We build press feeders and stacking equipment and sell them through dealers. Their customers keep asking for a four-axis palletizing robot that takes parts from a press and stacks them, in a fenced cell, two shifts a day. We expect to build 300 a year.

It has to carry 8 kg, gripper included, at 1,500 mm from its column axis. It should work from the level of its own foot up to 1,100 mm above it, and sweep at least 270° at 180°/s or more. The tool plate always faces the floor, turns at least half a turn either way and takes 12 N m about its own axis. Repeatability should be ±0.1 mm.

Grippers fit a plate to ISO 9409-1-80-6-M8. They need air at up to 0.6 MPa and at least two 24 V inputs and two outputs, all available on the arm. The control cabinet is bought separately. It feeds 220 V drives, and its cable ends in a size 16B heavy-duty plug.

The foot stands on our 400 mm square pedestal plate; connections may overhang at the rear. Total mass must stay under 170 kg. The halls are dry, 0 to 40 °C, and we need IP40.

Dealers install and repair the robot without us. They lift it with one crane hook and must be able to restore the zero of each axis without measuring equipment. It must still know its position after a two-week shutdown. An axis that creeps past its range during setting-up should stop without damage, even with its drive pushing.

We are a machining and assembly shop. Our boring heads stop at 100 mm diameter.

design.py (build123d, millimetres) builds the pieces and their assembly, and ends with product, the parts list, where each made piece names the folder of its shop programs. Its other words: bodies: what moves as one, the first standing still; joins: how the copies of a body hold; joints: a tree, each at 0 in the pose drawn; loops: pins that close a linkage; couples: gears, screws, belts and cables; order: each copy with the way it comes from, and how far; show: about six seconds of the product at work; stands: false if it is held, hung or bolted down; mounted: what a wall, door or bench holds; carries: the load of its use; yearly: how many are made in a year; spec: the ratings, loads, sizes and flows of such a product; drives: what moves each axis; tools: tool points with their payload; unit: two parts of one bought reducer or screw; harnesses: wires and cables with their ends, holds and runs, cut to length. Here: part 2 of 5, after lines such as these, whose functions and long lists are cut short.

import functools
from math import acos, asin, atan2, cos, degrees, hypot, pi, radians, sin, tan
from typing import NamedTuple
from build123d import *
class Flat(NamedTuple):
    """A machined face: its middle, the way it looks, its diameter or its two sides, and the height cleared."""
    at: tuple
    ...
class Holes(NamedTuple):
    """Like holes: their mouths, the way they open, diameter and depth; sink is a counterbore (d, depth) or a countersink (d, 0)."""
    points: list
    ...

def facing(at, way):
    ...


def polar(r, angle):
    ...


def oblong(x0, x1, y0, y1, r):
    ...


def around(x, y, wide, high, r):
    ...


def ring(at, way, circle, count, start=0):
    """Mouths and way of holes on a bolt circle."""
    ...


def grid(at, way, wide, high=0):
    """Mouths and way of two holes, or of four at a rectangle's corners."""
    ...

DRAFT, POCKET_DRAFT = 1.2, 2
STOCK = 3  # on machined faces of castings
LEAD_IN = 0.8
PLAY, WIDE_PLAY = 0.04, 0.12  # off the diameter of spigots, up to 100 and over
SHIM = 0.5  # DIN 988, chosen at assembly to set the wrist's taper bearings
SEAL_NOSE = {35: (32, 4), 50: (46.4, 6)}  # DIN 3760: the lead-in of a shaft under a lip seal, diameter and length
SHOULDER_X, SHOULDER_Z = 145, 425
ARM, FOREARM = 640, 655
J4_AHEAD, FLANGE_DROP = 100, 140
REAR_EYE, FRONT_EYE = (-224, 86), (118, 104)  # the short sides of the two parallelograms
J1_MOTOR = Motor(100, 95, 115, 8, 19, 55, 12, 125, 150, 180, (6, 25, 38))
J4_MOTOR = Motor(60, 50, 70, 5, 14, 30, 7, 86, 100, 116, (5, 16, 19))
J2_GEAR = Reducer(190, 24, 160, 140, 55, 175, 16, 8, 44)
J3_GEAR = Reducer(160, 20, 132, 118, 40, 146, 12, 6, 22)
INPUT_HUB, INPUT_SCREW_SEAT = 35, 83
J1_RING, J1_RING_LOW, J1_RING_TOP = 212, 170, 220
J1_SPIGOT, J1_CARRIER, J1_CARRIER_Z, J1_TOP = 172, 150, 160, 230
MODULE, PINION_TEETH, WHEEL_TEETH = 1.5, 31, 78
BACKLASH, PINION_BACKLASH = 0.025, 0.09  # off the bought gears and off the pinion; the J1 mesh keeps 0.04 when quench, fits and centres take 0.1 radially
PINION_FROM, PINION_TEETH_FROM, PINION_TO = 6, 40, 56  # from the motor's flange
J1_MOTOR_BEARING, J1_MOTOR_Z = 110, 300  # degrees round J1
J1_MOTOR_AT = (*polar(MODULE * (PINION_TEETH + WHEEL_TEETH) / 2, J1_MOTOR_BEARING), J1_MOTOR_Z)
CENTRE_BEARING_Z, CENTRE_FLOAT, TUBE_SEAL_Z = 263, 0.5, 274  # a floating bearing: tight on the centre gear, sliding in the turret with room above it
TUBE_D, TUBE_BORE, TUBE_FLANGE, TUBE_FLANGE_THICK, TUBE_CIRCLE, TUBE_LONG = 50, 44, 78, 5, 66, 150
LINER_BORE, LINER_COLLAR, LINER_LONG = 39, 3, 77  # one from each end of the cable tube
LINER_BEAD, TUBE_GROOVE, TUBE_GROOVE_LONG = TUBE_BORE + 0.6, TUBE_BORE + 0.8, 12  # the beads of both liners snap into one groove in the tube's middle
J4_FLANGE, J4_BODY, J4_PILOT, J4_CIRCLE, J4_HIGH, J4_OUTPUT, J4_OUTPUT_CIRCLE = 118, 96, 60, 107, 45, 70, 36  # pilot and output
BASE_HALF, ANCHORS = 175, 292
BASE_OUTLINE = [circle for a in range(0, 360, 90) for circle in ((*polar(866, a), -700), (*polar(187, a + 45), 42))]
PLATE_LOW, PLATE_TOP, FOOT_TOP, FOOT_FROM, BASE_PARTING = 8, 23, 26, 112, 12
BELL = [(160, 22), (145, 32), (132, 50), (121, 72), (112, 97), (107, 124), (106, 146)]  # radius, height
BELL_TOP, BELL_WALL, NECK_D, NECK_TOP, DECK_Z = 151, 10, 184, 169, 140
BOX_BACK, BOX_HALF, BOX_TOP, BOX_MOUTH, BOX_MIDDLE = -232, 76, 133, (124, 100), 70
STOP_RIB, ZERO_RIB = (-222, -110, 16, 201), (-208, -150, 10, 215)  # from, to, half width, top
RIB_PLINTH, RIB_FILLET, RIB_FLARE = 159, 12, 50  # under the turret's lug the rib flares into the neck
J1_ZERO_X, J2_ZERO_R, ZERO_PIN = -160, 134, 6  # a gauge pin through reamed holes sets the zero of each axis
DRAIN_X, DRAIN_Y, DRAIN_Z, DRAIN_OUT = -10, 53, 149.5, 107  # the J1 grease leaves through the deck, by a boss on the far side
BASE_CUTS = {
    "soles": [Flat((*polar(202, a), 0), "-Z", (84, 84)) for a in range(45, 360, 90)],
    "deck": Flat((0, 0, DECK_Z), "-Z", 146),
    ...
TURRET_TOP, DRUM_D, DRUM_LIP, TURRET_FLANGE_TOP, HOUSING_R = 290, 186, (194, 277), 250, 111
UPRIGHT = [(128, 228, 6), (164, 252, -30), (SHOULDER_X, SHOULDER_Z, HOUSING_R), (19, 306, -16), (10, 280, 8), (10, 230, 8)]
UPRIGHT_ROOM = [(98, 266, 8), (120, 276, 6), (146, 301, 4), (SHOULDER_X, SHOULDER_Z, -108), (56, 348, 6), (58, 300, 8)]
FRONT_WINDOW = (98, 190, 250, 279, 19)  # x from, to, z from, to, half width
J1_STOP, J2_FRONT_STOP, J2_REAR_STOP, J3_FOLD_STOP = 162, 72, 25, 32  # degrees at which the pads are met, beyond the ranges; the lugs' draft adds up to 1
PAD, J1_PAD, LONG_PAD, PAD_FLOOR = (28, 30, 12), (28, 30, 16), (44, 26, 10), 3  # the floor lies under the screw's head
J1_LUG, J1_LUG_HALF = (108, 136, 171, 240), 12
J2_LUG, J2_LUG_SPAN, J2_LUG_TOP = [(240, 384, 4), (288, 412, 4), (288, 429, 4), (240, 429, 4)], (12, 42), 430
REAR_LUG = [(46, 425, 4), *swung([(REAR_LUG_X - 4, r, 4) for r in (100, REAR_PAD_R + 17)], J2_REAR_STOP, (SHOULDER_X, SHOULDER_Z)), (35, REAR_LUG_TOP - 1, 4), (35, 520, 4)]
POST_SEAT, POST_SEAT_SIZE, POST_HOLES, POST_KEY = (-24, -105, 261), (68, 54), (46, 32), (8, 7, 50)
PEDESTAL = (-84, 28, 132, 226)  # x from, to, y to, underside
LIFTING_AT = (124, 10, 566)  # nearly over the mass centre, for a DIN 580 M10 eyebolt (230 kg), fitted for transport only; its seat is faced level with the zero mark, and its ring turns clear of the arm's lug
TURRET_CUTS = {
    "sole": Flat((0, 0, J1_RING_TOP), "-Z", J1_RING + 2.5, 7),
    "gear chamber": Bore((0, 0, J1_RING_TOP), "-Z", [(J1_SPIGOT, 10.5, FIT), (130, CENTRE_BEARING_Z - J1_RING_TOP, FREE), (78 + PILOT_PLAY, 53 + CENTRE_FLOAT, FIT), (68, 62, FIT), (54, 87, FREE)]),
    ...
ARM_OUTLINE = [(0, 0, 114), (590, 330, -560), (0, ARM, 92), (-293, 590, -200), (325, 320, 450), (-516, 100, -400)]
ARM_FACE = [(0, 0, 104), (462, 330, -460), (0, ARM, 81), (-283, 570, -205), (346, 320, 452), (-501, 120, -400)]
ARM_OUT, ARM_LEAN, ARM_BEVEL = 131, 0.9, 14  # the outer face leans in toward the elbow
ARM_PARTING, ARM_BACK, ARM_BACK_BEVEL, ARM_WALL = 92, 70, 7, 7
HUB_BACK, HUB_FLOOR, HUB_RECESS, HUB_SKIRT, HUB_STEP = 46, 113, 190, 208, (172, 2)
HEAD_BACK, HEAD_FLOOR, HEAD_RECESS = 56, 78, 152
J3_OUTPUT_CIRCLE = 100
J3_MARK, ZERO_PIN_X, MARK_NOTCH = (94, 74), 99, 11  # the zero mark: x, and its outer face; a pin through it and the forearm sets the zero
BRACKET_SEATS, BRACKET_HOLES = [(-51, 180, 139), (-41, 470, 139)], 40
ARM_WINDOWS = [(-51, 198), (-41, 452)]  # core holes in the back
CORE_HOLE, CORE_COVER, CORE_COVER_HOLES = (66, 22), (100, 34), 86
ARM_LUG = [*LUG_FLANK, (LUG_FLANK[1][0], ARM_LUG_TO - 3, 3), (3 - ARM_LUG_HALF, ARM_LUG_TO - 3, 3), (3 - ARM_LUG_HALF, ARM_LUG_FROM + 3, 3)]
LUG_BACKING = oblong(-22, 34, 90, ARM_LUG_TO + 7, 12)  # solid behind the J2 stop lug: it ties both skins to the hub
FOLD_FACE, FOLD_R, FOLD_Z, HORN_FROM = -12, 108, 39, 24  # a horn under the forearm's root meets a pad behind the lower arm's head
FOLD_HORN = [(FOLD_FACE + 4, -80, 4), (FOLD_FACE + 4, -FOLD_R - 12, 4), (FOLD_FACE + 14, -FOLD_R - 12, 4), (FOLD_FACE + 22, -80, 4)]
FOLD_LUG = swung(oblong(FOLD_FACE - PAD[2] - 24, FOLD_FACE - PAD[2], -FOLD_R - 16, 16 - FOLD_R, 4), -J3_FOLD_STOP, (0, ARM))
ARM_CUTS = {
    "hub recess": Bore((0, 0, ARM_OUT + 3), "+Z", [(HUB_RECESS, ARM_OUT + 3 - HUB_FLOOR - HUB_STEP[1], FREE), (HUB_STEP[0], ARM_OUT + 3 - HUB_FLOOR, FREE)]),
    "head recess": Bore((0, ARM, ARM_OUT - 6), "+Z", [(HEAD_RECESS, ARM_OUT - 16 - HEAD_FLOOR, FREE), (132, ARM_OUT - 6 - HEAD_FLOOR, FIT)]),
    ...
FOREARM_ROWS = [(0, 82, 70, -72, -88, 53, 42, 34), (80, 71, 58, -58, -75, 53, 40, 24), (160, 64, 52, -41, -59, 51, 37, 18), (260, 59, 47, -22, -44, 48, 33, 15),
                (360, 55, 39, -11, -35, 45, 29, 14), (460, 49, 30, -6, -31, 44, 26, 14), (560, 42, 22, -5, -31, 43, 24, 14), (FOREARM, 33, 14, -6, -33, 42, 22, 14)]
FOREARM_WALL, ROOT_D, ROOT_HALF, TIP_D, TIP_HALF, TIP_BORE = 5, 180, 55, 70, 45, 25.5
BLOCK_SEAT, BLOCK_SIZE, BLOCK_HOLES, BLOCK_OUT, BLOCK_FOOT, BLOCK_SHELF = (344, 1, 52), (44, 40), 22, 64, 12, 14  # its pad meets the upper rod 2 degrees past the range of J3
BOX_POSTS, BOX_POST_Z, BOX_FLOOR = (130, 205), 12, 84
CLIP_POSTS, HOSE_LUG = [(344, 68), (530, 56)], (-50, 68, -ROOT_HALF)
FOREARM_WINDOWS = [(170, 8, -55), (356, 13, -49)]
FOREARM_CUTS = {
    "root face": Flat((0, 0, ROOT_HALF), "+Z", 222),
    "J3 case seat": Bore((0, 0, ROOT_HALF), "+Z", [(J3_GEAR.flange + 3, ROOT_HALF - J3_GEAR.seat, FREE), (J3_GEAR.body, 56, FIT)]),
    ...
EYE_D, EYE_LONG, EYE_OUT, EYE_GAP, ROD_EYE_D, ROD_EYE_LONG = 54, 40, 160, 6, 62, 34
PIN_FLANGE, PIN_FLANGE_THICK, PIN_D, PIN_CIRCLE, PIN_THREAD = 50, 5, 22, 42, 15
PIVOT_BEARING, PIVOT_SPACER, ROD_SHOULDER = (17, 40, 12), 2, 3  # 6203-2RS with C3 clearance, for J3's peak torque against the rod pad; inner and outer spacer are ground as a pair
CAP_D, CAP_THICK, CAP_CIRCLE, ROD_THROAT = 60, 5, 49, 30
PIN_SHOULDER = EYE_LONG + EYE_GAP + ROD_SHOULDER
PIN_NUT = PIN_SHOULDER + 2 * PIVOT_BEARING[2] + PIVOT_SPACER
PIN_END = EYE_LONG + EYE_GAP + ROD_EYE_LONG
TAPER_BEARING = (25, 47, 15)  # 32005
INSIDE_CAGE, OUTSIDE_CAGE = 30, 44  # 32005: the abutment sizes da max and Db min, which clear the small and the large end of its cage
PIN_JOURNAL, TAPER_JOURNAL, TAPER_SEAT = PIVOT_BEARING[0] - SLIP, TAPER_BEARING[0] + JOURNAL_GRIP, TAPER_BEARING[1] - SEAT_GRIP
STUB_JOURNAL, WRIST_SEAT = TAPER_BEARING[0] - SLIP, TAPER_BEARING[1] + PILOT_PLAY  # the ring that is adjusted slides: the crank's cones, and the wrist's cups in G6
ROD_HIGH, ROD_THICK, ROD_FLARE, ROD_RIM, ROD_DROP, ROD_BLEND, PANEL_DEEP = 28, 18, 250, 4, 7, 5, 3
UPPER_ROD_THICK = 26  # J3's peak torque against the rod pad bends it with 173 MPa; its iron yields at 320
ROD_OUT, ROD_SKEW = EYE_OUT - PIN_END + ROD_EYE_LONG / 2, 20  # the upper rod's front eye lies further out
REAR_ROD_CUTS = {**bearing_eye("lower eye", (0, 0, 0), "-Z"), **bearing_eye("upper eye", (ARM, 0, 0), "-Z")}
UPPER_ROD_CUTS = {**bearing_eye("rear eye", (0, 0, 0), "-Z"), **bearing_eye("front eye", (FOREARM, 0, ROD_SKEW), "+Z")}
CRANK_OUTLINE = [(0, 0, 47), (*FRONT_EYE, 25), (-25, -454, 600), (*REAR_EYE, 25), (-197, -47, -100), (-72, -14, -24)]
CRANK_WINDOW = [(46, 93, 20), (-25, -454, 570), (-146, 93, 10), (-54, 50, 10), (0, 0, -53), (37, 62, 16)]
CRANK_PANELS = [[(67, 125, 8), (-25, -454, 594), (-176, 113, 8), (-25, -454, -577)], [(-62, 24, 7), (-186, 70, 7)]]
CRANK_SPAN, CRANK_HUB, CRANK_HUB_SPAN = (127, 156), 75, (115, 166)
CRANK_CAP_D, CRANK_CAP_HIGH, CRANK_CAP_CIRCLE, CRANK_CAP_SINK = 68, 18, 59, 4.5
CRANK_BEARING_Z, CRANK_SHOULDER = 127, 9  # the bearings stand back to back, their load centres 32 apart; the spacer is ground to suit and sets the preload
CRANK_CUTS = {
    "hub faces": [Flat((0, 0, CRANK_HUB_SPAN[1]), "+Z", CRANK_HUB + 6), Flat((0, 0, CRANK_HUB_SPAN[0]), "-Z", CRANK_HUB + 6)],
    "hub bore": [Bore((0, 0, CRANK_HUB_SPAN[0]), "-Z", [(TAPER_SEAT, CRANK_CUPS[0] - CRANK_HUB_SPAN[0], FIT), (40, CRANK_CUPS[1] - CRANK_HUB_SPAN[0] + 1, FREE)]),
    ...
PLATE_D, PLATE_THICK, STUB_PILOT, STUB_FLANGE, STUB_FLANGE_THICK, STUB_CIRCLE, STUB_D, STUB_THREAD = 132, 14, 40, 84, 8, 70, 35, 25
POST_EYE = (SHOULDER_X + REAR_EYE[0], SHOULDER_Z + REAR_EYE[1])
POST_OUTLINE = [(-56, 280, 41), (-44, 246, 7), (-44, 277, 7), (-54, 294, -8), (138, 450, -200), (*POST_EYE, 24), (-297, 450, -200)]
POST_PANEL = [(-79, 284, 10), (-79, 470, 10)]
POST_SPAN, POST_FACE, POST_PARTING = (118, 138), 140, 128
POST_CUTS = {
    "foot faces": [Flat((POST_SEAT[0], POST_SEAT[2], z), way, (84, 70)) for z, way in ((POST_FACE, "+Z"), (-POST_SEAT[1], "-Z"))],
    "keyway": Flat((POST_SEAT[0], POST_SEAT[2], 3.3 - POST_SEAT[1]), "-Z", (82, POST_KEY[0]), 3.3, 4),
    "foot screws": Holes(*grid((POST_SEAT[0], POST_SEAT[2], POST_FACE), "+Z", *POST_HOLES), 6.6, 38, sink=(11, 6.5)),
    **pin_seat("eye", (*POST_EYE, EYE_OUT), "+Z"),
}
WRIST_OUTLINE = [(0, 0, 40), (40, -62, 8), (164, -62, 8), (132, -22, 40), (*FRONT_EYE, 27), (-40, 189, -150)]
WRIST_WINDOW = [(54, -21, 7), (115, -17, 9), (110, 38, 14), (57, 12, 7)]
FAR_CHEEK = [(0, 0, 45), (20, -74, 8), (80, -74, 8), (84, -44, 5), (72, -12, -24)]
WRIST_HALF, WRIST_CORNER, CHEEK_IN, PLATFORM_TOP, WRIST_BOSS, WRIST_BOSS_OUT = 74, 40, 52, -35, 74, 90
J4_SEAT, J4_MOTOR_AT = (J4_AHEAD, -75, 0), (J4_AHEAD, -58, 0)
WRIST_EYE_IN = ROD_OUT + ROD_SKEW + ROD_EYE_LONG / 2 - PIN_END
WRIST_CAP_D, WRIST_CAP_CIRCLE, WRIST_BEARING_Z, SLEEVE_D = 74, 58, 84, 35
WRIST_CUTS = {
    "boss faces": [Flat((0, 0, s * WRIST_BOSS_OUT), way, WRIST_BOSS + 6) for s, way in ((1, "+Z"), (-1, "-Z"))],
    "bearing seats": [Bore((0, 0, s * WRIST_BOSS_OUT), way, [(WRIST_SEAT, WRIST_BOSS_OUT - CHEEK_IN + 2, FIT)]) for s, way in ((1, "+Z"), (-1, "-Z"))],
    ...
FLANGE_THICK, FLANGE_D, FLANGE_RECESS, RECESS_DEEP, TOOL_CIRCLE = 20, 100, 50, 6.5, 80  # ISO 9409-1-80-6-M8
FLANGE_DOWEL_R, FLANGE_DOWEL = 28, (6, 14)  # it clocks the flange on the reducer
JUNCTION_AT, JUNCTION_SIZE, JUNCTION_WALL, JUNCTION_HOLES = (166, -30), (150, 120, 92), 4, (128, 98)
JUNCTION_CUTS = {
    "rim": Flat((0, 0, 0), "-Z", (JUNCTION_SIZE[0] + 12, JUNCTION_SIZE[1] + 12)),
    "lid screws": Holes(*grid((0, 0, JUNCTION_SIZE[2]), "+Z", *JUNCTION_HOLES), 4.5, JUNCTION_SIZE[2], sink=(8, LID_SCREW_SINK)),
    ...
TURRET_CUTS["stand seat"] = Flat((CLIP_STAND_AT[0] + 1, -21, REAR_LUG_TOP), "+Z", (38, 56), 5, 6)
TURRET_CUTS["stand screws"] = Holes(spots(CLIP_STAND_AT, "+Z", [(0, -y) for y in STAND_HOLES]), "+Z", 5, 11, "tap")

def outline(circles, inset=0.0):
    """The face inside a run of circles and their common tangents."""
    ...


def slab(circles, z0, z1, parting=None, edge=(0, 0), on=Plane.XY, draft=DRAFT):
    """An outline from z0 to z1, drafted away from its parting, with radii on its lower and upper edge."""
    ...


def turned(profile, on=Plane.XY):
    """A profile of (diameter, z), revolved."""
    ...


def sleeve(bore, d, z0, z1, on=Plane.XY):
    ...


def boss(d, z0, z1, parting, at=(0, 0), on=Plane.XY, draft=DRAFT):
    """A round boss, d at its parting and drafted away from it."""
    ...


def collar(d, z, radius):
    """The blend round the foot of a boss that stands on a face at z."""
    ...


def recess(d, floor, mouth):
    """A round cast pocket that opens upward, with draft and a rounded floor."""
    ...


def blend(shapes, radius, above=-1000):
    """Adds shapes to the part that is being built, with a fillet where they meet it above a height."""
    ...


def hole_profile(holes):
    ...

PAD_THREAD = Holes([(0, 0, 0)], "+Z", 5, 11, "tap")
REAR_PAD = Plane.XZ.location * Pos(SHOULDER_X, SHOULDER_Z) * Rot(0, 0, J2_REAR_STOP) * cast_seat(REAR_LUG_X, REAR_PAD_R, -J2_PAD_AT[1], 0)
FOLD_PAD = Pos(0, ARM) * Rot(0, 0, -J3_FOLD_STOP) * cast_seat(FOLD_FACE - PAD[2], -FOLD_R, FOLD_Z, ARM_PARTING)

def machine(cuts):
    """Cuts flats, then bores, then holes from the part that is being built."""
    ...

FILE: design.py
# ---- Castings
def stop_rib(corner=3):
    """The rib stands on the connector box and runs into the neck. Above its plinth the nose is a wedge, so that either pad of J1 meets it flat."""
    x0, x1, half, top = STOP_RIB
    c, s = polar(1, 180 - J1_STOP)
    off, wide, foot = J1_LUG_HALF + J1_PAD[2] + corner, 2 * half, BOX_TOP - 2
    side = [(x1 - corner, ((corner - x1) * s - off) / c, corner), (-(wide * c + off) / s, wide, corner), (x0 - half, wide, corner)]
    plan = [(18 - NECK_D / 2, 2 * half + 2, 3), (x1 - 12, half + RIB_FLARE, -RIB_FLARE), (x0 + 5, half - 5, 5)]
    nose, plan = (run + [(x, -y, r) for x, y, r in run[::-1]] for run in (side, plan))
    with BuildPart() as rib:
        add(slab(oblong(x0 - wide, 0, -3 * half, 3 * half, 5), foot, RIB_PLINTH))
        blend(slab(nose, RIB_PLINTH - 2, top + 2, RIB_PLINTH - 2), RIB_FILLET)
        add(slab(plan, foot, top, foot, (0, 1.5)), mode=Mode.INTERSECT)
        blend(slab(oblong(x0 - 5, -60, -3 * half, 3 * half, 5), foot - 1, BOX_TOP), 4)
    return rib.part


@functools.cache
def base_blank():
    with BuildPart() as foot:
        add(slab(BASE_OUTLINE, -STOCK, FOOT_TOP + STOCK, BASE_PARTING))
        for wide, high in ((2 * FOOT_FROM, 3 * BASE_HALF), (3 * BASE_HALF, 2 * FOOT_FROM)):  # the plate is thinner between the feet
            add(slab(around(0, 0, wide, high, 5), PLATE_TOP, 2 * FOOT_TOP, 2 * FOOT_TOP, (2, 0)), mode=Mode.SUBTRACT)
            add(slab(around(0, 0, wide, high, 5), -PLATE_LOW, PLATE_LOW, -PLATE_LOW, (0, 3), draft=POCKET_DRAFT), mode=Mode.SUBTRACT)
    with BuildPart() as blank:
        with BuildSketch(Plane.XZ):  # bell and neck
            with BuildLine():
                Spline(*BELL)
                shoulder = RadiusArc(BELL[-1], (BELL[-1][0] - 5, BELL_TOP), -5.2)
                Polyline(shoulder @ 1, (NECK_D / 2 + 0.5, BELL_TOP), (NECK_D / 2, NECK_TOP + STOCK), (0, NECK_TOP + STOCK), (0, BELL[0][1]), BELL[0])
            make_face()
        revolve(axis=Axis.Z)
        blend(slab(oblong(BOX_BACK - 5, -60, -BOX_HALF, BOX_HALF, 12), PLATE_LOW, BOX_TOP, BASE_PARTING, (0, 8)), 3, FOOT_TOP)
        add(foot.part)
        x0, x1, half, top = ZERO_RIB
        add([stop_rib(), slab(oblong(x0, x1, -half, half, 5), BOX_TOP - 2, top, BOX_TOP - 2, (0, 1.5))])
        add(slab(oblong(DRAIN_X - 13, DRAIN_X + 13, NECK_D / 2 - 12, DRAIN_OUT + STOCK, 4), BELL[4][1], DRAIN_Z + 13, BELL[4][1], (0, 3)))  # drain boss
        add(recess(J1_CARRIER - 5, J1_CARRIER_Z + STOCK, NECK_TOP + 5), mode=Mode.SUBTRACT)
    return blank.part


@functools.cache
def base_room():
    """The inside of bell and connector box, with a core print below and one behind"""
    wall = [(r - BELL_WALL * 1.2, z - 3) for r, z in BELL[1:-1]]
    with BuildPart() as room:
        with BuildSketch(Plane.XZ):
            with BuildLine():
                Spline(*wall)
                roof = RadiusArc(wall[-1], (wall[-1][0] - 18, DECK_Z - STOCK), -18)
                Polyline(roof @ 1, (0, DECK_Z - STOCK), (0, -30), (wall[0][0], -30), (wall[0][0] + 2, BASE_PARTING), wall[0])
            make_face()
        revolve(axis=Axis.Z)
        add(slab(around(0, BOX_MIDDLE, *BOX_MOUTH, 17), BOX_BACK - 20, -50, on=Plane.YZ))
    return room.part


def make_base():
    with BuildPart() as base:
        add(base_blank())
        add(base_room(), mode=Mode.SUBTRACT)
        machine(BASE_CUTS)
    return base.part


@functools.cache
def turret_blank():
    """Parted on the robot's middle plane."""
    side, half = Plane.XZ, J2_GEAR.seat
    x0, x1, reach, underside = PEDESTAL
    with BuildPart() as drum:
        add(turned([(0, J1_RING_TOP - 9), (J1_RING, J1_RING_TOP - 9), (J1_RING, TURRET_FLANGE_TOP - 4), (DRUM_D, TURRET_FLANGE_TOP + 4), (DRUM_D, TURRET_TOP + 9), (0, TURRET_TOP + 9)]))
        fillet(drum.edges().filter_by(GeomType.CIRCLE).filter_by_position(Axis.Z, J1_RING_TOP, TURRET_TOP), 5)
        add(slab(oblong(-J1_RING, J1_RING, J1_RING_TOP - 5, TURRET_TOP + 3.5, 9), -reach, reach, 0, on=side), mode=Mode.INTERSECT)
    with BuildPart() as pedestal:
        add(slab(oblong(x0, x1, underside, J1_MOTOR_Z + 5, 7), -reach - 5, 1, 0, on=side))
        add(slab(oblong(x0 - 1, x1 + 1, -40, reach, 22), underside - 5, J1_MOTOR_Z + 10), mode=Mode.INTERSECT)
    with BuildPart() as blank:
        add(slab(UPRIGHT, 3 - half, half - 3, 0, (3, 3), side))
        blend(drum.part, 5, underside)
        add(boss(2 * HOUSING_R + 1.5, -half - STOCK, half + STOCK, 0, (SHOULDER_X, SHOULDER_Z), side))
        add(pedestal.part)
        add(sleeve(DRUM_D - 10, DRUM_LIP[0], J1_RING_TOP, TURRET_TOP + 9) & slab(oblong(-J1_RING, J1_RING, DRUM_LIP[1], TURRET_TOP + 3.5, 3), -reach, reach, 0, on=side))  # lip round the deck
        add(slab(around(POST_SEAT[0], POST_SEAT[2], POST_SEAT_SIZE[0] + 5, POST_SEAT_SIZE[1] + 3, 6), 0, STOCK - POST_SEAT[1], 0, on=side))
        add(slab(oblong(*J1_LUG, 3), -J1_LUG_HALF - 2, J1_LUG_HALF + 2, 0, on=side))
        add([slab(lug, 0, J2_LUG_SPAN[1], 0, (0, 2), side) for lug in (J2_LUG, REAR_LUG)])
        blend(slab(around(SHOULDER_X, SHOULDER_Z + HOUSING_R + 8, 24, 48, 3), -10, 9, 0, on=side), 4)  # zero mark of J2
        add(slab(oblong(LIFTING_AT[0] - 15, SHOULDER_X - 8, SHOULDER_Z + HOUSING_R - 16, LIFTING_AT[2] + STOCK, 3), -LIFTING_AT[1] - 14, 8.5, 0, on=side))  # boss for the eyebolt
        add(slab([(-168, 224, 3), (-95, 224, 3), (-95, 236, 3)], -10, 10, 0, on=side))  # zero mark of J1
    return blank.part


@functools.cache
def turret_rooms():
    """Cores of the J1 gear chamber, the J2 grease chamber and the hollow upright, with their prints"""
    x0, x1, z0, z1, half = FRONT_WINDOW
    with BuildPart() as gears:
        roof = CENTRE_BEARING_Z - STOCK
        add(turned([(0, J1_RING_TOP - 45), (124, J1_RING_TOP - 45), (124, roof - 4), (116, roof), (48, roof), (48, TURRET_TOP + 4), (0, TURRET_TOP + 4)]))
        with Locations(J1_MOTOR_AT[:2]):
            add(turned([(0, 238), (50, 238), (60, 248), (80, 252), (80, 272), (68, 278), (0, 278)]))
    raw = J2_GEAR.body - 2 * STOCK
    grease = turned([(0, -21), (186, -21), (198, -15), (198, 12), (186, 18), (raw, 18), (raw - 3, 80), (0, 80)], facing((SHOULDER_X, 0, SHOULDER_Z), "-Y"))
    with BuildPart() as hollow:
        add(slab(UPRIGHT_ROOM, -30, 30, edge=(3, 3), on=Plane.XZ))
        add(slab(oblong(x0, x1, z0, z1, 4), -half, half, 0, on=Plane.XZ))
    return [gears.part, grease, hollow.part]


def make_turret():
    with BuildPart() as turret:
        add(turret_blank())
        add(turret_rooms(), mode=Mode.SUBTRACT)
        machine(TURRET_CUTS)
        add(REAR_PAD * turned(hole_profile(PAD_THREAD)), mode=Mode.SUBTRACT)
    return turret.part


def arm_body(wall=0.0):
    """The curved, bevelled body of the lower arm, or the room inside it."""
    face = Pos(0, 0, ARM_OUT - wall) * Rot(-ARM_LEAN, 0, 0)
    lean = 0.5  # draft from the parting
    with BuildPart() as body:
        loft([Pos(0, 0, ARM_BACK + wall) * outline(ARM_OUTLINE, ARM_BACK_BEVEL + 0.6 * wall),
              Pos(0, 0, ARM_BACK + ARM_BACK_BEVEL + 0.6 * wall) * outline(ARM_OUTLINE, lean + wall),
              Pos(0, 0, ARM_PARTING) * outline(ARM_OUTLINE, wall),
              Pos(0, 0, 0.5 * wall - ARM_BEVEL) * face * outline(ARM_OUTLINE, lean + wall),
              face * outline(ARM_FACE, 0.6 * wall)], ruled=True)
    return body.part


@functools.cache
def lower_arm_blank():
    with BuildPart() as blank:
        add(arm_body())
        add(boss(226, HUB_BACK - STOCK, ARM_PARTING - 4, ARM_PARTING))
        add(boss(182, HEAD_BACK - STOCK, ARM_PARTING - 4, ARM_PARTING, (0, ARM)))
        blend([slab(around(x, y, 68, 32, 10), ARM_PARTING + 12, z + STOCK, ARM_PARTING + 12) for x, y, z in BRACKET_SEATS], 4)
        for x, y in ARM_WINDOWS:
            add(slab(around(x, y, CORE_COVER[1] + 5, CORE_COVER[0] + 5, 18), ARM_BACK - 3 - STOCK, ARM_BACK + 2, ARM_BACK + 2))
        blend(slab(ARM_LUG, J2_LUG_SPAN[0] + 1, ARM_BACK + 2, ARM_BACK + 2, (1.5, 0)), 4)  # J2 stop and zero mark
        add(slab(FOLD_LUG, FOLD_Z - PAD[1] / 2 - 2, ARM_PARTING, ARM_PARTING, (2, 0)))
        blend(slab(around(J3_MARK[0], ARM, 24, 28, 3), HEAD_BACK - STOCK, J3_MARK[1], J3_MARK[1]), 2)
        add([recess(HUB_RECESS - 5, HUB_FLOOR + HUB_STEP[1] + STOCK, ARM_OUT + 5), Pos(0, ARM) * recess(HEAD_RECESS - 5, ARM_PARTING + 1, ARM_OUT)], mode=Mode.SUBTRACT)
        add(turned([(0, HUB_BACK - 5), (HUB_SKIRT, HUB_BACK - 5), (HUB_SKIRT - 3, 86), (HUB_SKIRT - 13, 91), (0, 91)]), mode=Mode.SUBTRACT)
        add(facing((0, ARM, HEAD_BACK), "-Z").location * recess(J3_GEAR.carrier - 5, -STOCK, 5), mode=Mode.SUBTRACT)
    return blank.part


@functools.cache
def lower_arm_room():
    """The cored room between hub and head, with two prints through the back"""
    with BuildPart() as room:
        add(arm_body(ARM_WALL))
        add([sleeve(0, 234, 0, 200), Pos(0, ARM) * sleeve(0, 186, 0, 200)], mode=Mode.SUBTRACT)
        add(slab([(x, y, r + 6) for x, y, r in FOLD_LUG], 0, ARM_PARTING - 4), mode=Mode.SUBTRACT)  # solid under the fold lug
        add(slab(LUG_BACKING, 0, ARM_OUT, ARM_PARTING, draft=-POCKET_DRAFT), mode=Mode.SUBTRACT)
        for x, y in ARM_WINDOWS:
            add(slab(around(x, y, *CORE_HOLE[::-1], 10), ARM_BACK - 36, ARM_BACK + 12, ARM_BACK + 12))
    return room.part


def make_lower_arm():
    with BuildPart() as arm:
        add(lower_arm_blank())
        add(lower_arm_room(), mode=Mode.SUBTRACT)
        machine(ARM_CUTS)
        add(FOLD_PAD * turned(hole_profile(PAD_THREAD)), mode=Mode.SUBTRACT)
    return arm.part


def forearm_section(x, top, upper, lower, bottom, half, top_half, bottom_half, wall=0.0):
    """Eight sides with rounded creases; top and bottom rise to the parting for draft."""
    ease, crown = 0.42 * wall, tan(radians(1.5))
    side = [(bottom + wall, bottom_half - ease), (lower + ease, half - wall), (upper - ease, half - wall), (top - wall, top_half - ease)]
    with BuildSketch(Plane.YZ.offset(x)) as section:
        Polygon(*[(y, -z) for y, z in side], (top - wall + crown * top_half, 0), *side[::-1], (bottom + wall - crown * bottom_half, 0), align=None)
        fillet([v for v in section.vertices() if abs(v.Y) > 1], 6 if not wall else 4)
    return section.sketch.face()


@functools.cache
def forearm_blank():
    with BuildPart() as blank:
        loft([forearm_section(*row) for row in FOREARM_ROWS])
        blend(slab(around(*BLOCK_SEAT[:2], BLOCK_SIZE[0] + 6, BLOCK_SIZE[1] + 4, 5), 30, BLOCK_SEAT[2] + STOCK, 30), 3)
        blend([slab(oblong(x - 16, x + 16, 52, BOX_FLOOR + STOCK, 4), -2, 2 * BOX_POST_Z + 2, 0, (2, 2)) for x in BOX_POSTS], 3)
        blend([slab(oblong(x - 9, x + 9, top - 22, top + STOCK, 4), -20, 8, 0, (2, 2)) for x, top in CLIP_POSTS], 3)
        add(turned([(0, -ROOT_HALF - STOCK), (ROOT_D - 36, -ROOT_HALF - STOCK), (ROOT_D + 1, -8), (ROOT_D + 2, 0), (ROOT_D - 0.5, ROOT_HALF + STOCK), (0, ROOT_HALF + STOCK)]))
        add(slab(around(HOSE_LUG[0], HOSE_LUG[1] - 10, 52, 44, 8), -ROOT_HALF - STOCK, 2, 0))
        add(boss(TIP_D + 1, -TIP_HALF - STOCK, TIP_HALF + STOCK, 0, (FOREARM, 0)))
        add(slab(around(ZERO_PIN_X - 3, 0, 24, 26, 3), 40, ROOT_HALF + STOCK, 40))  # J3 zero mark
        add(slab(FOLD_HORN, HORN_FROM, ROOT_HALF - 1, HORN_FROM, (0, 2)))
        for x, y, z in FOREARM_WINDOWS:
            add(slab(around(x, y, CORE_COVER[0] + 4, CORE_COVER[1] + 4, 18), z - STOCK, z + 10, z + 10))
    return blank.part


@functools.cache
def forearm_rooms():
    """Cores of the J3 grease chamber and of the room between root and tip, which has two prints through the far side"""
    with BuildPart() as grease:
        add([recess(J3_GEAR.body - 3, -31, J3_GEAR.seat + 10), recess(J3_GEAR.flange, J3_GEAR.seat + STOCK, ROOT_HALF + 35)])
    with BuildPart() as room:
        loft([forearm_section(*row, FOREARM_WALL) for row in FOREARM_ROWS])
        add([sleeve(0, ROOT_D - 4, -80, 80), Pos(FOREARM, 0) * sleeve(0, TIP_D + 4, -80, 80), Pos(ZERO_PIN_X - 4, 0) * sleeve(0, 24, 41, 80)], mode=Mode.SUBTRACT)
        for x, y, z in FOREARM_WINDOWS:
            add(slab(around(x, y, *CORE_HOLE, 10), z - 32, z + 22, z + 22))
    return [grease.part, room.part]


def make_forearm():
    with BuildPart() as forearm:
        add(forearm_blank())
        add(forearm_rooms(), mode=Mode.SUBTRACT)
        machine(FOREARM_CUTS)
    return forearm.part


@functools.cache
def wrist_blank():
    front = WRIST_OUTLINE[2][0] + WRIST_OUTLINE[2][2]
    with BuildPart() as blank:
        add(slab(WRIST_OUTLINE, -WRIST_HALF, WRIST_HALF, 0, (3, 3)))
        add(slab(oblong(-100, front + 0.5, -WRIST_HALF - 0.5, WRIST_HALF + 0.5, WRIST_CORNER), -200, 200, on=Plane.XZ), mode=Mode.INTERSECT)
        add(boss(WRIST_BOSS + 4, -WRIST_BOSS_OUT - STOCK, WRIST_BOSS_OUT + STOCK, 0))
        add(collar(WRIST_BOSS, WRIST_HALF, 6) & slab([(x, y, r - 5) for x, y, r in WRIST_OUTLINE], WRIST_HALF - 2, WRIST_BOSS_OUT, WRIST_HALF - 2))
        add(boss(EYE_D - 5, WRIST_HALF - 8, WRIST_EYE_IN + EYE_LONG + STOCK, WRIST_HALF - 8, FRONT_EYE))
        add(sleeve(0, J4_FLANGE + 2, -12, 6, facing(J4_SEAT, "-Y")) & slab(oblong(0, 2 * J4_AHEAD, J4_SEAT[1] - 4, 0, 5), -WRIST_HALF, WRIST_HALF, 0))
    return blank.part


@functools.cache
def wrist_room():
    """The core between the cheeks: it leaves the platform, the low far cheek, the front gusset and the window."""
    with BuildPart() as room:
        add(slab(oblong(-70, 200, PLATFORM_TOP, 160, 6), -WRIST_HALF - 10, CHEEK_IN, 0, (0, 5)))
        add(slab(around(0, 0, J4_MOTOR.frame, J4_MOTOR.frame, 8), STOCK, 30, 30, (3, 0), facing(J4_MOTOR_AT, "+Y")))
        add(slab([(0, 0, 46), (-60, 0, 10), (-60, -70, 10), (12, -70, 10)], -CHEEK_IN, CHEEK_IN, 0))
        add(slab(FAR_CHEEK, -WRIST_HALF - 20, -CHEEK_IN), mode=Mode.SUBTRACT)
        with BuildSketch(Plane.YZ.offset(156)):
            with BuildLine():
                sweep_up = ThreePointArc((PLATFORM_TOP - 1, -12), (-14, 18), (56, CHEEK_IN + 1))
                Polyline(sweep_up @ 1, (PLATFORM_TOP - 1, CHEEK_IN + 1), sweep_up @ 0)
            make_face()
        extrude(amount=24, mode=Mode.SUBTRACT)
        add(slab(WRIST_WINDOW, CHEEK_IN - 8, WRIST_HALF + 16, CHEEK_IN - 8))
    return room.part


def make_wrist_housing():
    with BuildPart() as wrist:
        add(wrist_blank())
        add(wrist_room(), mode=Mode.SUBTRACT)
        machine(WRIST_CUTS)
    return wrist.part


def sink_panel(circles, z0, z1, on=Plane.XY):
    """Sinks a shallow panel into both sides of the web that is being built."""
    add(slab(circles, z1 - PANEL_DEEP, z1 + 1, z1 + 1, (2.5, 0), on, 25), mode=Mode.SUBTRACT)
    add(slab(circles, z0 - 1, z0 + PANEL_DEEP, z0 - 1, (0, 2.5), on, 25), mode=Mode.SUBTRACT)

@functools.cache
def bell_crank_blank():
    z0, z1 = CRANK_SPAN
    parting = EYE_OUT - EYE_LONG / 2
    with BuildPart() as blank:
        add(slab(CRANK_OUTLINE, z0, z1, parting))
        add(slab(CRANK_WINDOW, z0, z1, parting, draft=-POCKET_DRAFT), mode=Mode.SUBTRACT)
        fillet(blank.faces().sort_by(Axis.Z)[0].edges() + blank.faces().sort_by(Axis.Z)[-1].edges(), 2.5)
        blend(boss(CRANK_HUB, CRANK_HUB_SPAN[0] - STOCK, CRANK_HUB_SPAN[1] + STOCK, parting), 4)
        add(boss(26, CRANK_HUB_SPAN[0] - 5, CRANK_HUB_SPAN[1] + 5, parting, draft=-POCKET_DRAFT), mode=Mode.SUBTRACT)
        blend([boss(EYE_D, EYE_OUT - EYE_LONG - STOCK, EYE_OUT + STOCK, parting, eye) for eye in (REAR_EYE, FRONT_EYE)], 3)
        for panel in CRANK_PANELS:
            sink_panel(panel, z0, z1)
    return blank.part


def make_bell_crank():
    with BuildPart() as crank:
        add(bell_crank_blank())
        machine(CRANK_CUTS)
    return crank.part


@functools.cache
def rod_blank(length, skew, drop, thick=ROD_THICK):
    """A ribbed web that flares into two eyes; the far eye lies skew further out."""
    long, half, flare = hypot(length, skew), thick / 2, ROD_HIGH / 2 + ROD_FLARE
    web = Plane(Rot(0, -degrees(atan2(skew, length)), 0))
    eye_half = ROD_EYE_LONG / 2 + STOCK
    shape = [(0, 0, 24), *[(x, -flare - drop, -ROD_FLARE) for x in (105, long - 105)], (long, 0, 24), *[(x, flare - drop, -ROD_FLARE) for x in (long - 105, 105)]]
    flank = slab([(x, y, r - 2.6) for x, y, r in shape], half - 2, eye_half, half - 2)
    blends = [Pos(x, 0) * collar(ROD_EYE_D - 3, half, ROD_BLEND) & flank for x in (0, long)]
    with BuildPart() as blank:
        add(slab(shape, -half, half, 0, (2, 2), web))
        sink_panel([(x, -drop, ROD_HIGH / 2 - ROD_RIM) for x in (46, long - 46)], -half, half, web)
        add([web.location * side for near in blends for side in (near, near.mirror(Plane.XY))])
        with Locations((0, 0, 0), (length, 0, skew)):
            add(boss(ROD_EYE_D, -eye_half, eye_half, 0, draft=3))
    return blank.part


def make_rear_rod():
    with BuildPart() as rod:
        add(rod_blank(ARM, 0, 0))
        machine(REAR_ROD_CUTS)
    return rod.part


def make_upper_rod():
    with BuildPart() as rod:
        add(rod_blank(FOREARM, ROD_SKEW, ROD_DROP, UPPER_ROD_THICK))
        machine(UPPER_ROD_CUTS)
    return rod.part


@functools.cache
def anchor_post_blank():
    with BuildPart() as blank:
        add(slab(POST_OUTLINE, *POST_SPAN, POST_PARTING, (2.5, 2.5)))
        sink_panel(POST_PANEL, *POST_SPAN)
        add(slab(around(POST_SEAT[0], POST_SEAT[2], *POST_SEAT_SIZE, 3), -POST_SEAT[1] - STOCK, POST_FACE + STOCK, POST_PARTING))
        blend(boss(EYE_D, EYE_OUT - EYE_LONG - STOCK, EYE_OUT + STOCK, POST_PARTING, POST_EYE), 3, POST_PARTING)
    return blank.part


def make_anchor_post():
    with BuildPart() as post:
        add(anchor_post_blank())
        machine(POST_CUTS)
    return post.part


def junction_hood(wall=0.0):
    """The junction box's outside, or its inside: bevelled all round, and sloping at the rear."""
    long, wide, high = JUNCTION_SIZE
    plan, lean = around(0, 0, long, wide, 8), high * tan(radians(DRAFT))
    with BuildPart() as hood:
        loft([Pos(0, 0, -STOCK) * outline(plan, wall), Pos(0, 0, high - 10 - 0.6 * wall) * outline(plan, wall + lean),
              Pos(0, 0, high - wall) * outline(oblong(30 - long / 2, long / 2 - 7, 7 - wide / 2, wide / 2 - 7, 5), 0.6 * wall)], ruled=True)
    return hood.part


@functools.cache
def junction_room():
    with BuildPart() as room:
        add(junction_hood(JUNCTION_WALL))
        for x, y, _ in grid((0, 0, 0), "+Z", JUNCTION_HOLES[0] + 6, JUNCTION_HOLES[1] + 6)[0]:  # corner posts
            add(boss(26, -10, JUNCTION_SIZE[2], JUNCTION_SIZE[2], (x, y)), mode=Mode.SUBTRACT)
        add(slab(around(JUNCTION_SIZE[0] / 2, 0, 20, JUNCTION_SIZE[1], 4), -10, JUNCTION_SIZE[2], JUNCTION_SIZE[2]), mode=Mode.SUBTRACT)  # thicker behind the panel
    return room.part


def make_junction_box():
    with BuildPart() as box:
        add(junction_hood())
        add(junction_room(), mode=Mode.SUBTRACT)
        machine(JUNCTION_CUTS)
    return box.part


# ---- Turned pieces: a profile of (diameter, z), and the holes that are drilled afterwards
def cap_profile(d, thick, seat, spigot, recess, bore=None):
    """A bearing cap: its spigot enters the outer ring's seat."""
    bore = bore or seat - 6
    return [(0, thick), (d - 1, thick), (d, thick - 0.5), (d, 0), (seat - 2 * PLAY, 0), (seat - 2 * PLAY, 0.5 - spigot), (seat - 1, -spigot), (bore, -spigot), (bore, recess), (0, recess)]


def ring_profile(bore, d, long, edge=0.4, mouth=None):
    mouth = mouth or edge
    return [(bore + 2 * mouth, long), (d - 2 * edge, long), (d, long - edge), (d, edge), (d - 2 * edge, 0), (bore + 2 * mouth, 0), (bore, mouth), (bore, long - mouth)]


def seal_nose(d, z, play=0.0):
    """The cone that opens a seal's lip, from a shaft's end at z down to its track."""
    nose, long = SEAL_NOSE[d]
    return [(nose, z), (d - play, z - long)]


def make_from(profile, cuts=None):
    with BuildPart() as piece:
        add(turned(profile))
        if cuts:
            machine(cuts)
    return piece.part


PIVOT_PIN = [(0, PIN_FLANGE_THICK), (PIN_FLANGE - 1, PIN_FLANGE_THICK), (PIN_FLANGE, PIN_FLANGE_THICK - 0.5), (PIN_FLANGE, 0), (PIN_D - PLAY, 0), (PIN_D - PLAY, 0.5 - PIN_SHOULDER),
             (PIN_D - 1, -PIN_SHOULDER), (PIN_JOURNAL, -PIN_SHOULDER), (PIN_JOURNAL, 2.5 - PIN_NUT), (PIN_THREAD - 1.5, 2.5 - PIN_NUT), (PIN_THREAD - 1.5, 0.5 - PIN_NUT),
             (PIN_THREAD, 0.5 - PIN_NUT), (PIN_THREAD, 0.8 - PIN_END), (PIN_THREAD - 1.6, -PIN_END), (0, -PIN_END)]
PIVOT_PIN_CUTS = {"screws": Holes(*ring((0, 0, PIN_FLANGE_THICK), "+Z", PIN_CIRCLE, 4), 4.5, PIN_FLANGE_THICK),
                  "jacking threads": Holes(*ring((0, 0, PIN_FLANGE_THICK), "+Z", PIN_CIRCLE - 2, 2, 135), 4, PIN_FLANGE_THICK, "tap through")}
ROD_CAP = cap_profile(CAP_D, CAP_THICK, PIVOT_BEARING[1], PIN_END - PIN_NUT, 1.5)
ROD_CAP_CUTS = {"screws": Holes(*ring((0, 0, CAP_THICK), "+Z", CAP_CIRCLE, 4), 4.5, CAP_THICK, sink=(9, 0))}
WRIST_CAP = cap_profile(WRIST_CAP_D, CAP_THICK, TAPER_BEARING[1], WRIST_BOSS_OUT - WRIST_BEARING_Z - SHIM, -2)
WRIST_CAP_CUTS = {"screws": Holes(*ring((0, 0, CAP_THICK), "+Z", WRIST_CAP_CIRCLE, 6, 30), 5.5, CAP_THICK, sink=(11.2, 0)),
                  "jacking threads": Holes(*ring((0, 0, CAP_THICK), "+Z", WRIST_CAP_CIRCLE, 2, 60), 5, CAP_THICK, "tap through")}
CRANK_CAP = cap_profile(CRANK_CAP_D, CRANK_CAP_HIGH, TAPER_BEARING[1], 2, 9, OUTSIDE_CAGE)
CRANK_CAP_CUTS = {"screws": Holes(*ring((0, 0, CRANK_CAP_HIGH), "+Z", CRANK_CAP_CIRCLE, 6, 30), 3.4, CRANK_CAP_HIGH, sink=(6.5, CRANK_CAP_SINK)),
                  "grease port": Holes([(0, 0, CRANK_CAP_HIGH)], "+Z", 5, 9, "tap through")}
STUB_Z, STUB_NUT_Z = HEAD_FLOOR + PLATE_THICK, CRANK_BEARING_Z + 2 * TAPER_BEARING[2] + CRANK_SHOULDER
STUB_END = STUB_NUT_Z + 8
ELBOW_STUB = [(0, STUB_END), (STUB_THREAD - 2, STUB_END), (STUB_THREAD, STUB_END - 1), (STUB_THREAD, STUB_NUT_Z - 0.5), (STUB_THREAD - 2.3, STUB_NUT_Z - 0.5),
              (STUB_THREAD - 2.3, STUB_NUT_Z - 3.5), (STUB_JOURNAL, STUB_NUT_Z - 3.5), (STUB_JOURNAL, CRANK_BEARING_Z), *seal_nose(STUB_D, CRANK_BEARING_Z),
              (STUB_D, CRANK_HUB_SPAN[0] - 2), (44, CRANK_HUB_SPAN[0] - 4), (52, STUB_Z + STUB_FLANGE_THICK), (STUB_FLANGE - 1, STUB_Z + STUB_FLANGE_THICK),
              (STUB_FLANGE, STUB_Z + STUB_FLANGE_THICK - 0.5), (STUB_FLANGE, STUB_Z), (STUB_PILOT - PLAY, STUB_Z), (STUB_PILOT - PLAY, STUB_Z - 9.2), (STUB_PILOT - 1.6, STUB_Z - 10), (0, STUB_Z - 10)]
ELBOW_STUB_CUTS = {"screws": Holes(*ring((0, 0, STUB_Z + STUB_FLANGE_THICK), "+Z", STUB_CIRCLE, 8), 6.6, STUB_FLANGE_THICK)}
ELBOW_PLATE = ring_profile(STUB_PILOT, PLATE_D - WIDE_PLAY, PLATE_THICK, LEAD_IN)
ELBOW_PLATE_CUTS = {"output screws": Holes(*ring((0, 0, PLATE_THICK), "+Z", J3_OUTPUT_CIRCLE, 6, 30), 9, PLATE_THICK, sink=(14, 8.5)),
                    "stub screws": Holes(*ring((0, 0, PLATE_THICK), "+Z", STUB_CIRCLE, 8), 6, PLATE_THICK, "tap through")}
GROOVE_FROM, GROOVE_TO = ((TUBE_LONG - TUBE_FLANGE_THICK + s * TUBE_GROOVE_LONG) / 2 for s in (-1, 1))
LINER_GROOVE = [(TUBE_BORE, GROOVE_FROM), (TUBE_GROOVE, GROOVE_FROM + 0.8), (TUBE_GROOVE, GROOVE_TO - 0.8), (TUBE_BORE, GROOVE_TO)]
CABLE_TUBE = [(TUBE_BORE + 1, TUBE_LONG), *seal_nose(TUBE_D, TUBE_LONG, PLAY), (TUBE_D - PLAY, 0), (TUBE_FLANGE, 0), (TUBE_FLANGE, 0.5 - TUBE_FLANGE_THICK),
              (TUBE_FLANGE - 1, -TUBE_FLANGE_THICK), (TUBE_BORE + 1, -TUBE_FLANGE_THICK), (TUBE_BORE, 0.5 - TUBE_FLANGE_THICK), *LINER_GROOVE, (TUBE_BORE, TUBE_LONG - 0.5)]
CABLE_TUBE_CUTS = {"screws": Holes(*ring((0, 0, -TUBE_FLANGE_THICK), "-Z", TUBE_CIRCLE, 4, 45), 5.5, TUBE_FLANGE_THICK)}
LINER_FLARE = [(LINER_BORE + 10 * (1 - sin(radians(a))), LINER_COLLAR - 5 * (1 - cos(radians(a)))) for a in (0, 30, 60, 90)]
TUBE_LINER = [(TUBE_D + 1, LINER_COLLAR), (TUBE_D + 2, LINER_COLLAR - 0.5), (TUBE_D + 2, 0), (TUBE_BORE + 0.08, 0), (TUBE_BORE + 0.08, 5 - LINER_LONG),
              (LINER_BEAD, 4.5 - LINER_LONG), (LINER_BEAD, 3 - LINER_LONG), (TUBE_BORE - 1, -LINER_LONG), (LINER_BORE + 1, -LINER_LONG), (LINER_BORE, 1 - LINER_LONG), *LINER_FLARE[::-1]]
RECESS_FLOOR = FLANGE_THICK - RECESS_DEEP
TOOL_FLANGE = [(FLANGE_RECESS + 1, FLANGE_THICK), (FLANGE_D - 2, FLANGE_THICK), (FLANGE_D, FLANGE_THICK - 1), (FLANGE_D, 0.5), (FLANGE_D - 1, 0), (J4_OUTPUT + 1, 0), (J4_OUTPUT, 0.5),
               (J4_OUTPUT, 3), (20, 3), (20, RECESS_FLOOR), (FLANGE_RECESS, RECESS_FLOOR), (FLANGE_RECESS, FLANGE_THICK - 0.5)]
FLANGE_SINK = 6.2
TOOL_FLANGE_CUTS = {"screws": Holes(*ring((0, 0, RECESS_FLOOR), "+Z", J4_OUTPUT_CIRCLE, 8), 6.6, RECESS_FLOOR - 3, sink=(11, FLANGE_SINK)),
                    "tool threads": Holes(*ring((0, 0, FLANGE_THICK), "+Z", TOOL_CIRCLE, 6), 8, 13, "tap"),
                    "tool dowel": Holes([(0, TOOL_CIRCLE / 2, FLANGE_THICK)], "+Z", 8, 10, "ream"),
                    "reducer dowel": Holes([(FLANGE_DOWEL_R, 0, 3)], "-Z", FLANGE_DOWEL[0], FLANGE_DOWEL[1] / 2, "ream"),
                    "zero pin hole": Holes([(0, -FLANGE_D / 2, FLANGE_THICK / 2)], "-Y", ZERO_PIN, 8, "ream")}
DUST_SPIGOT, DUST_BORE, DUST_THICK = ROD_THROAT + 0.08, PIN_D + 0.3, EYE_GAP - 0.5  # the ring is pressed into the rod's eye
DUST_RING = [(DUST_BORE + 1.6, DUST_THICK), (PIN_FLANGE - 0.8, DUST_THICK), (PIN_FLANGE, DUST_THICK - 0.4), (PIN_FLANGE, 0), (DUST_SPIGOT, 0), (DUST_SPIGOT, 1.3 - ROD_SHOULDER),
             (DUST_SPIGOT - 1.6, 0.5 - ROD_SHOULDER), (DUST_BORE, 0.5 - ROD_SHOULDER), (DUST_BORE, DUST_THICK - 0.8)]
OUTER_SPACER_RING = ring_profile(PIN_D + 3, PIVOT_BEARING[1] - 0.1, PIVOT_SPACER, 0.3)  # its bore keeps the inner spacer in line for the pin
PIVOT_SPACER_RING = ring_profile(PIVOT_BEARING[0] + 0.1, PIN_D + 2, PIVOT_SPACER, 0.3)
CRANK_SPACER_RING = ring_profile(TAPER_BEARING[0] + 0.1, INSIDE_CAGE, CRANK_SHOULDER, 0.3)
SLEEVE_BORE, SLEEVE_LONG = TAPER_BEARING[0] + 0.05, WRIST_BEARING_Z - TAPER_BEARING[2] - TIP_HALF
SLEEVE_END = [(SLEEVE_BORE, SLEEVE_LONG - 0.5), (SLEEVE_BORE + 1, SLEEVE_LONG), *seal_nose(SLEEVE_D, SLEEVE_LONG)]
WRIST_SLEEVE = SLEEVE_END + [(d, SLEEVE_LONG - z) for d, z in SLEEVE_END[::-1]]  # alike at both ends, so that it goes on either way round
SHAFT_GRIP, SHAFT_FLAT = 0.035, 11.5
SHAFT_END = [(0, WRIST_BEARING_Z), (TAPER_BEARING[0] - 1.6, WRIST_BEARING_Z), (TAPER_JOURNAL, WRIST_BEARING_Z - 1.5), (TAPER_JOURNAL, TIP_HALF - 0.5), (TIP_BORE + SHAFT_GRIP, TIP_HALF - 1.5)]
WRIST_SHAFT = SHAFT_END + [(d, -z) for d, z in SHAFT_END[::-1]]  # the middle is pressed into the forearm, and a set screw bears on its flat
WRIST_SHAFT_CUTS = {"flat": Flat((0, SHAFT_FLAT, 0), "+Y", (30, 14), 2, 6),
                    "draw threads": [Holes([(0, 0, s * WRIST_BEARING_Z)], way, 10, 18, "tap") for s, way in ((1, "+Z"), (-1, "-Z"))]}  # a draw bolt pulls the shaft out and strips the far cone
PINION_D = MODULE * (PINION_TEETH + 2)
PINION = [(J1_MOTOR.shaft + 0.6, PINION_TO), (PINION_D - 1, PINION_TO), (PINION_D, PINION_TO - 0.5), (PINION_D, PINION_TEETH_FROM), (INPUT_HUB, PINION_TEETH_FROM), (INPUT_HUB, PINION_FROM + 1),
          (INPUT_HUB - 2, PINION_FROM), (J1_MOTOR.shaft + 1, PINION_FROM), (J1_MOTOR.shaft, PINION_FROM + 0.5), (J1_MOTOR.shaft, PINION_TO - 0.3)]
END_DISC_D, END_DISC_THICK = 25, 6
END_DISC = [(13.5, END_DISC_THICK), (END_DISC_D - 1, END_DISC_THICK), (END_DISC_D, END_DISC_THICK - 0.5), (END_DISC_D, 0), (6.6, 0), (6.6, END_DISC_THICK - 3.45)]  # sunk for ISO 10642 M6
KEYWAY_DEEP = {5: (3, 2.3), 6: (3.5, 2.8)}  # DIN 6885: in the shaft, in the hub


def make_pivot_pin():
    return make_from(PIVOT_PIN, PIVOT_PIN_CUTS)


def make_rod_cap():
    return make_from(ROD_CAP, ROD_CAP_CUTS)


def make_wrist_cap():
    return make_from(WRIST_CAP, WRIST_CAP_CUTS)


def make_crank_cap():
    return make_from(CRANK_CAP, CRANK_CAP_CUTS)


def make_elbow_stub():
    return make_from(ELBOW_STUB, ELBOW_STUB_CUTS)


def make_elbow_plate():
    return make_from(ELBOW_PLATE, ELBOW_PLATE_CUTS)


def make_cable_tube():
    return make_from(CABLE_TUBE, CABLE_TUBE_CUTS)


def make_tool_flange():
    return make_from(TOOL_FLANGE, TOOL_FLANGE_CUTS)


def make_dust_ring():
    return make_from(DUST_RING)


def make_pivot_spacer():
    return make_from(PIVOT_SPACER_RING)


def make_outer_spacer():
    return make_from(OUTER_SPACER_RING)


def make_tube_liner():
    return make_from(TUBE_LINER)


def make_crank_spacer():
    return make_from(CRANK_SPACER_RING)


def make_wrist_sleeve():
    return make_from(WRIST_SLEEVE)


def make_pinion_end_disc():
    return make_from(END_DISC)


def make_wrist_shaft():
    return make_from(WRIST_SHAFT, WRIST_SHAFT_CUTS)


def gear_face(teeth, module, z, backlash=BACKLASH):
    """Involute teeth of 20 degrees, the first on +x."""
    pitch = module * teeth / 2
    base, root, tip = pitch * cos(radians(20)), pitch - 1.25 * module, pitch + module

    def flank(r, tooth, side):
        roll = acos(min(base / r, 1))
        half = (pi * module / 2 - backlash) / (2 * pitch) + tan(radians(20)) - radians(20) - tan(roll) + roll
        return Vector(*polar(r, 360 * tooth / teeth + side * degrees(half)), z)

    edges = []
    for k in range(teeth):
        edges += [Edge.make_three_point_arc(*[flank(r, k, -1) for r in (root, pitch, tip)]), Edge.make_line(flank(tip, k, -1), flank(tip, k, 1)),
                  Edge.make_three_point_arc(*[flank(r, k, 1) for r in (tip, pitch, root)]), Edge.make_line(flank(root, k, 1), flank(root, k + 1, -1))]
    return Face(Wire(edges))


def hub_keyway(motor, z0, z1):
    wide = motor.key[0]
    return Solid.make_box(motor.shaft / 2 + KEYWAY_DEEP[wide][1], wide, z1 - z0, Plane((0, -wide / 2, z0)))


def make_j1_pinion():
    with BuildPart() as pinion:
        extrude(gear_face(PINION_TEETH, MODULE, 0, PINION_BACKLASH), PINION_TO + 1, dir=(0, 0, 1))
        add(turned([(d + 0.1 * (d == PINION_D), z) for d, z in PINION]), mode=Mode.INTERSECT)
        add(hub_keyway(J1_MOTOR, 0, PINION_TO + 1), mode=Mode.SUBTRACT)
    return pinion.part


# ---- Milled pieces
PAD_CUTS, J1_PAD_CUTS, LONG_PAD_CUTS = ({"screw": Holes([(0, 0, thick)], "+Z", 5.5, thick, sink=(10, thick - PAD_FLOOR))} for _, _, thick in (PAD, J1_PAD, LONG_PAD))
SHELF_TOP = BLOCK_SHELF - BLOCK_SIZE[1] / 2
STOP_BLOCK_CUTS = {
    "shelf": Flat((0, SHELF_TOP, BLOCK_FOOT + 32), "+Y", (BLOCK_SIZE[0] + 24, 64), BLOCK_SIZE[1] - BLOCK_SHELF),
    "pad screw": Holes([(0, SHELF_TOP, BLOCK_OUT - LONG_PAD[1] / 2)], "+Y", 5, BLOCK_SHELF, "tap through"),
    "screws": Holes(*grid((0, 9, 0), "-Z", BLOCK_HOLES), 6.6, BLOCK_FOOT),
}


def block(size, cuts):
    with BuildPart() as piece:
        with BuildSketch():
            Rectangle(*size[:2])
        extrude(amount=size[2])
        machine(cuts)
    return piece.part


def make_stop_pad():
    return block(PAD, PAD_CUTS)


def make_j1_stop_pad():
    return block(J1_PAD, J1_PAD_CUTS)


def make_rod_pad():
    return block(LONG_PAD, LONG_PAD_CUTS)


def make_stop_block():
    return block((*BLOCK_SIZE, BLOCK_OUT), STOP_BLOCK_CUTS)


# ---- Sheet pieces
def leg_plane(strip, leg):
    """The middle of the sheet at the start of a leg: x along it, y across."""
    (x0, z0), (x1, z1) = strip.path[leg:leg + 2]
    return Plane(origin=(x0, 0, z0 + strip.thick / 2), x_dir=(x1 - x0, 0, z1 - z0), z_dir=(z0 - z1, 0, x1 - x0))


def folded(strip):
    path, last = [(x, z + strip.thick / 2) for x, z in strip.path], len(strip.path) - 2
    last_long = (Vector(path[-1]) - Vector(path[-2])).length
    with BuildPart() as piece:
        with BuildSketch(Plane.XZ):
            with BuildLine():
                FilletPolyline(*path, radius=1.5 * strip.thick) if last else Line(*path)
            trace(line_width=strip.thick)
        extrude(amount=strip.wide / 2, both=True)
        for leg, along, radius in ((0, 0, strip.corners[0]), (last, last_long, strip.corners[1])):
            corners = [leg_plane(strip, leg).from_local_coords((along, s * strip.wide / 2)) for s in (-1, 1)]
            fillet([e for e in piece.edges() if any((e.center() - c).length < 0.01 for c in corners)], radius)
        for leg, along, across, size in strip.openings:
            with BuildSketch(leg_plane(strip, leg)), Locations((along, across)):
                RectangleRounded(*size) if isinstance(size, tuple) else Circle(float(str(size).lstrip("M")) / 2)
            extrude(amount=strip.thick, both=True, mode=Mode.SUBTRACT)
    return piece.part
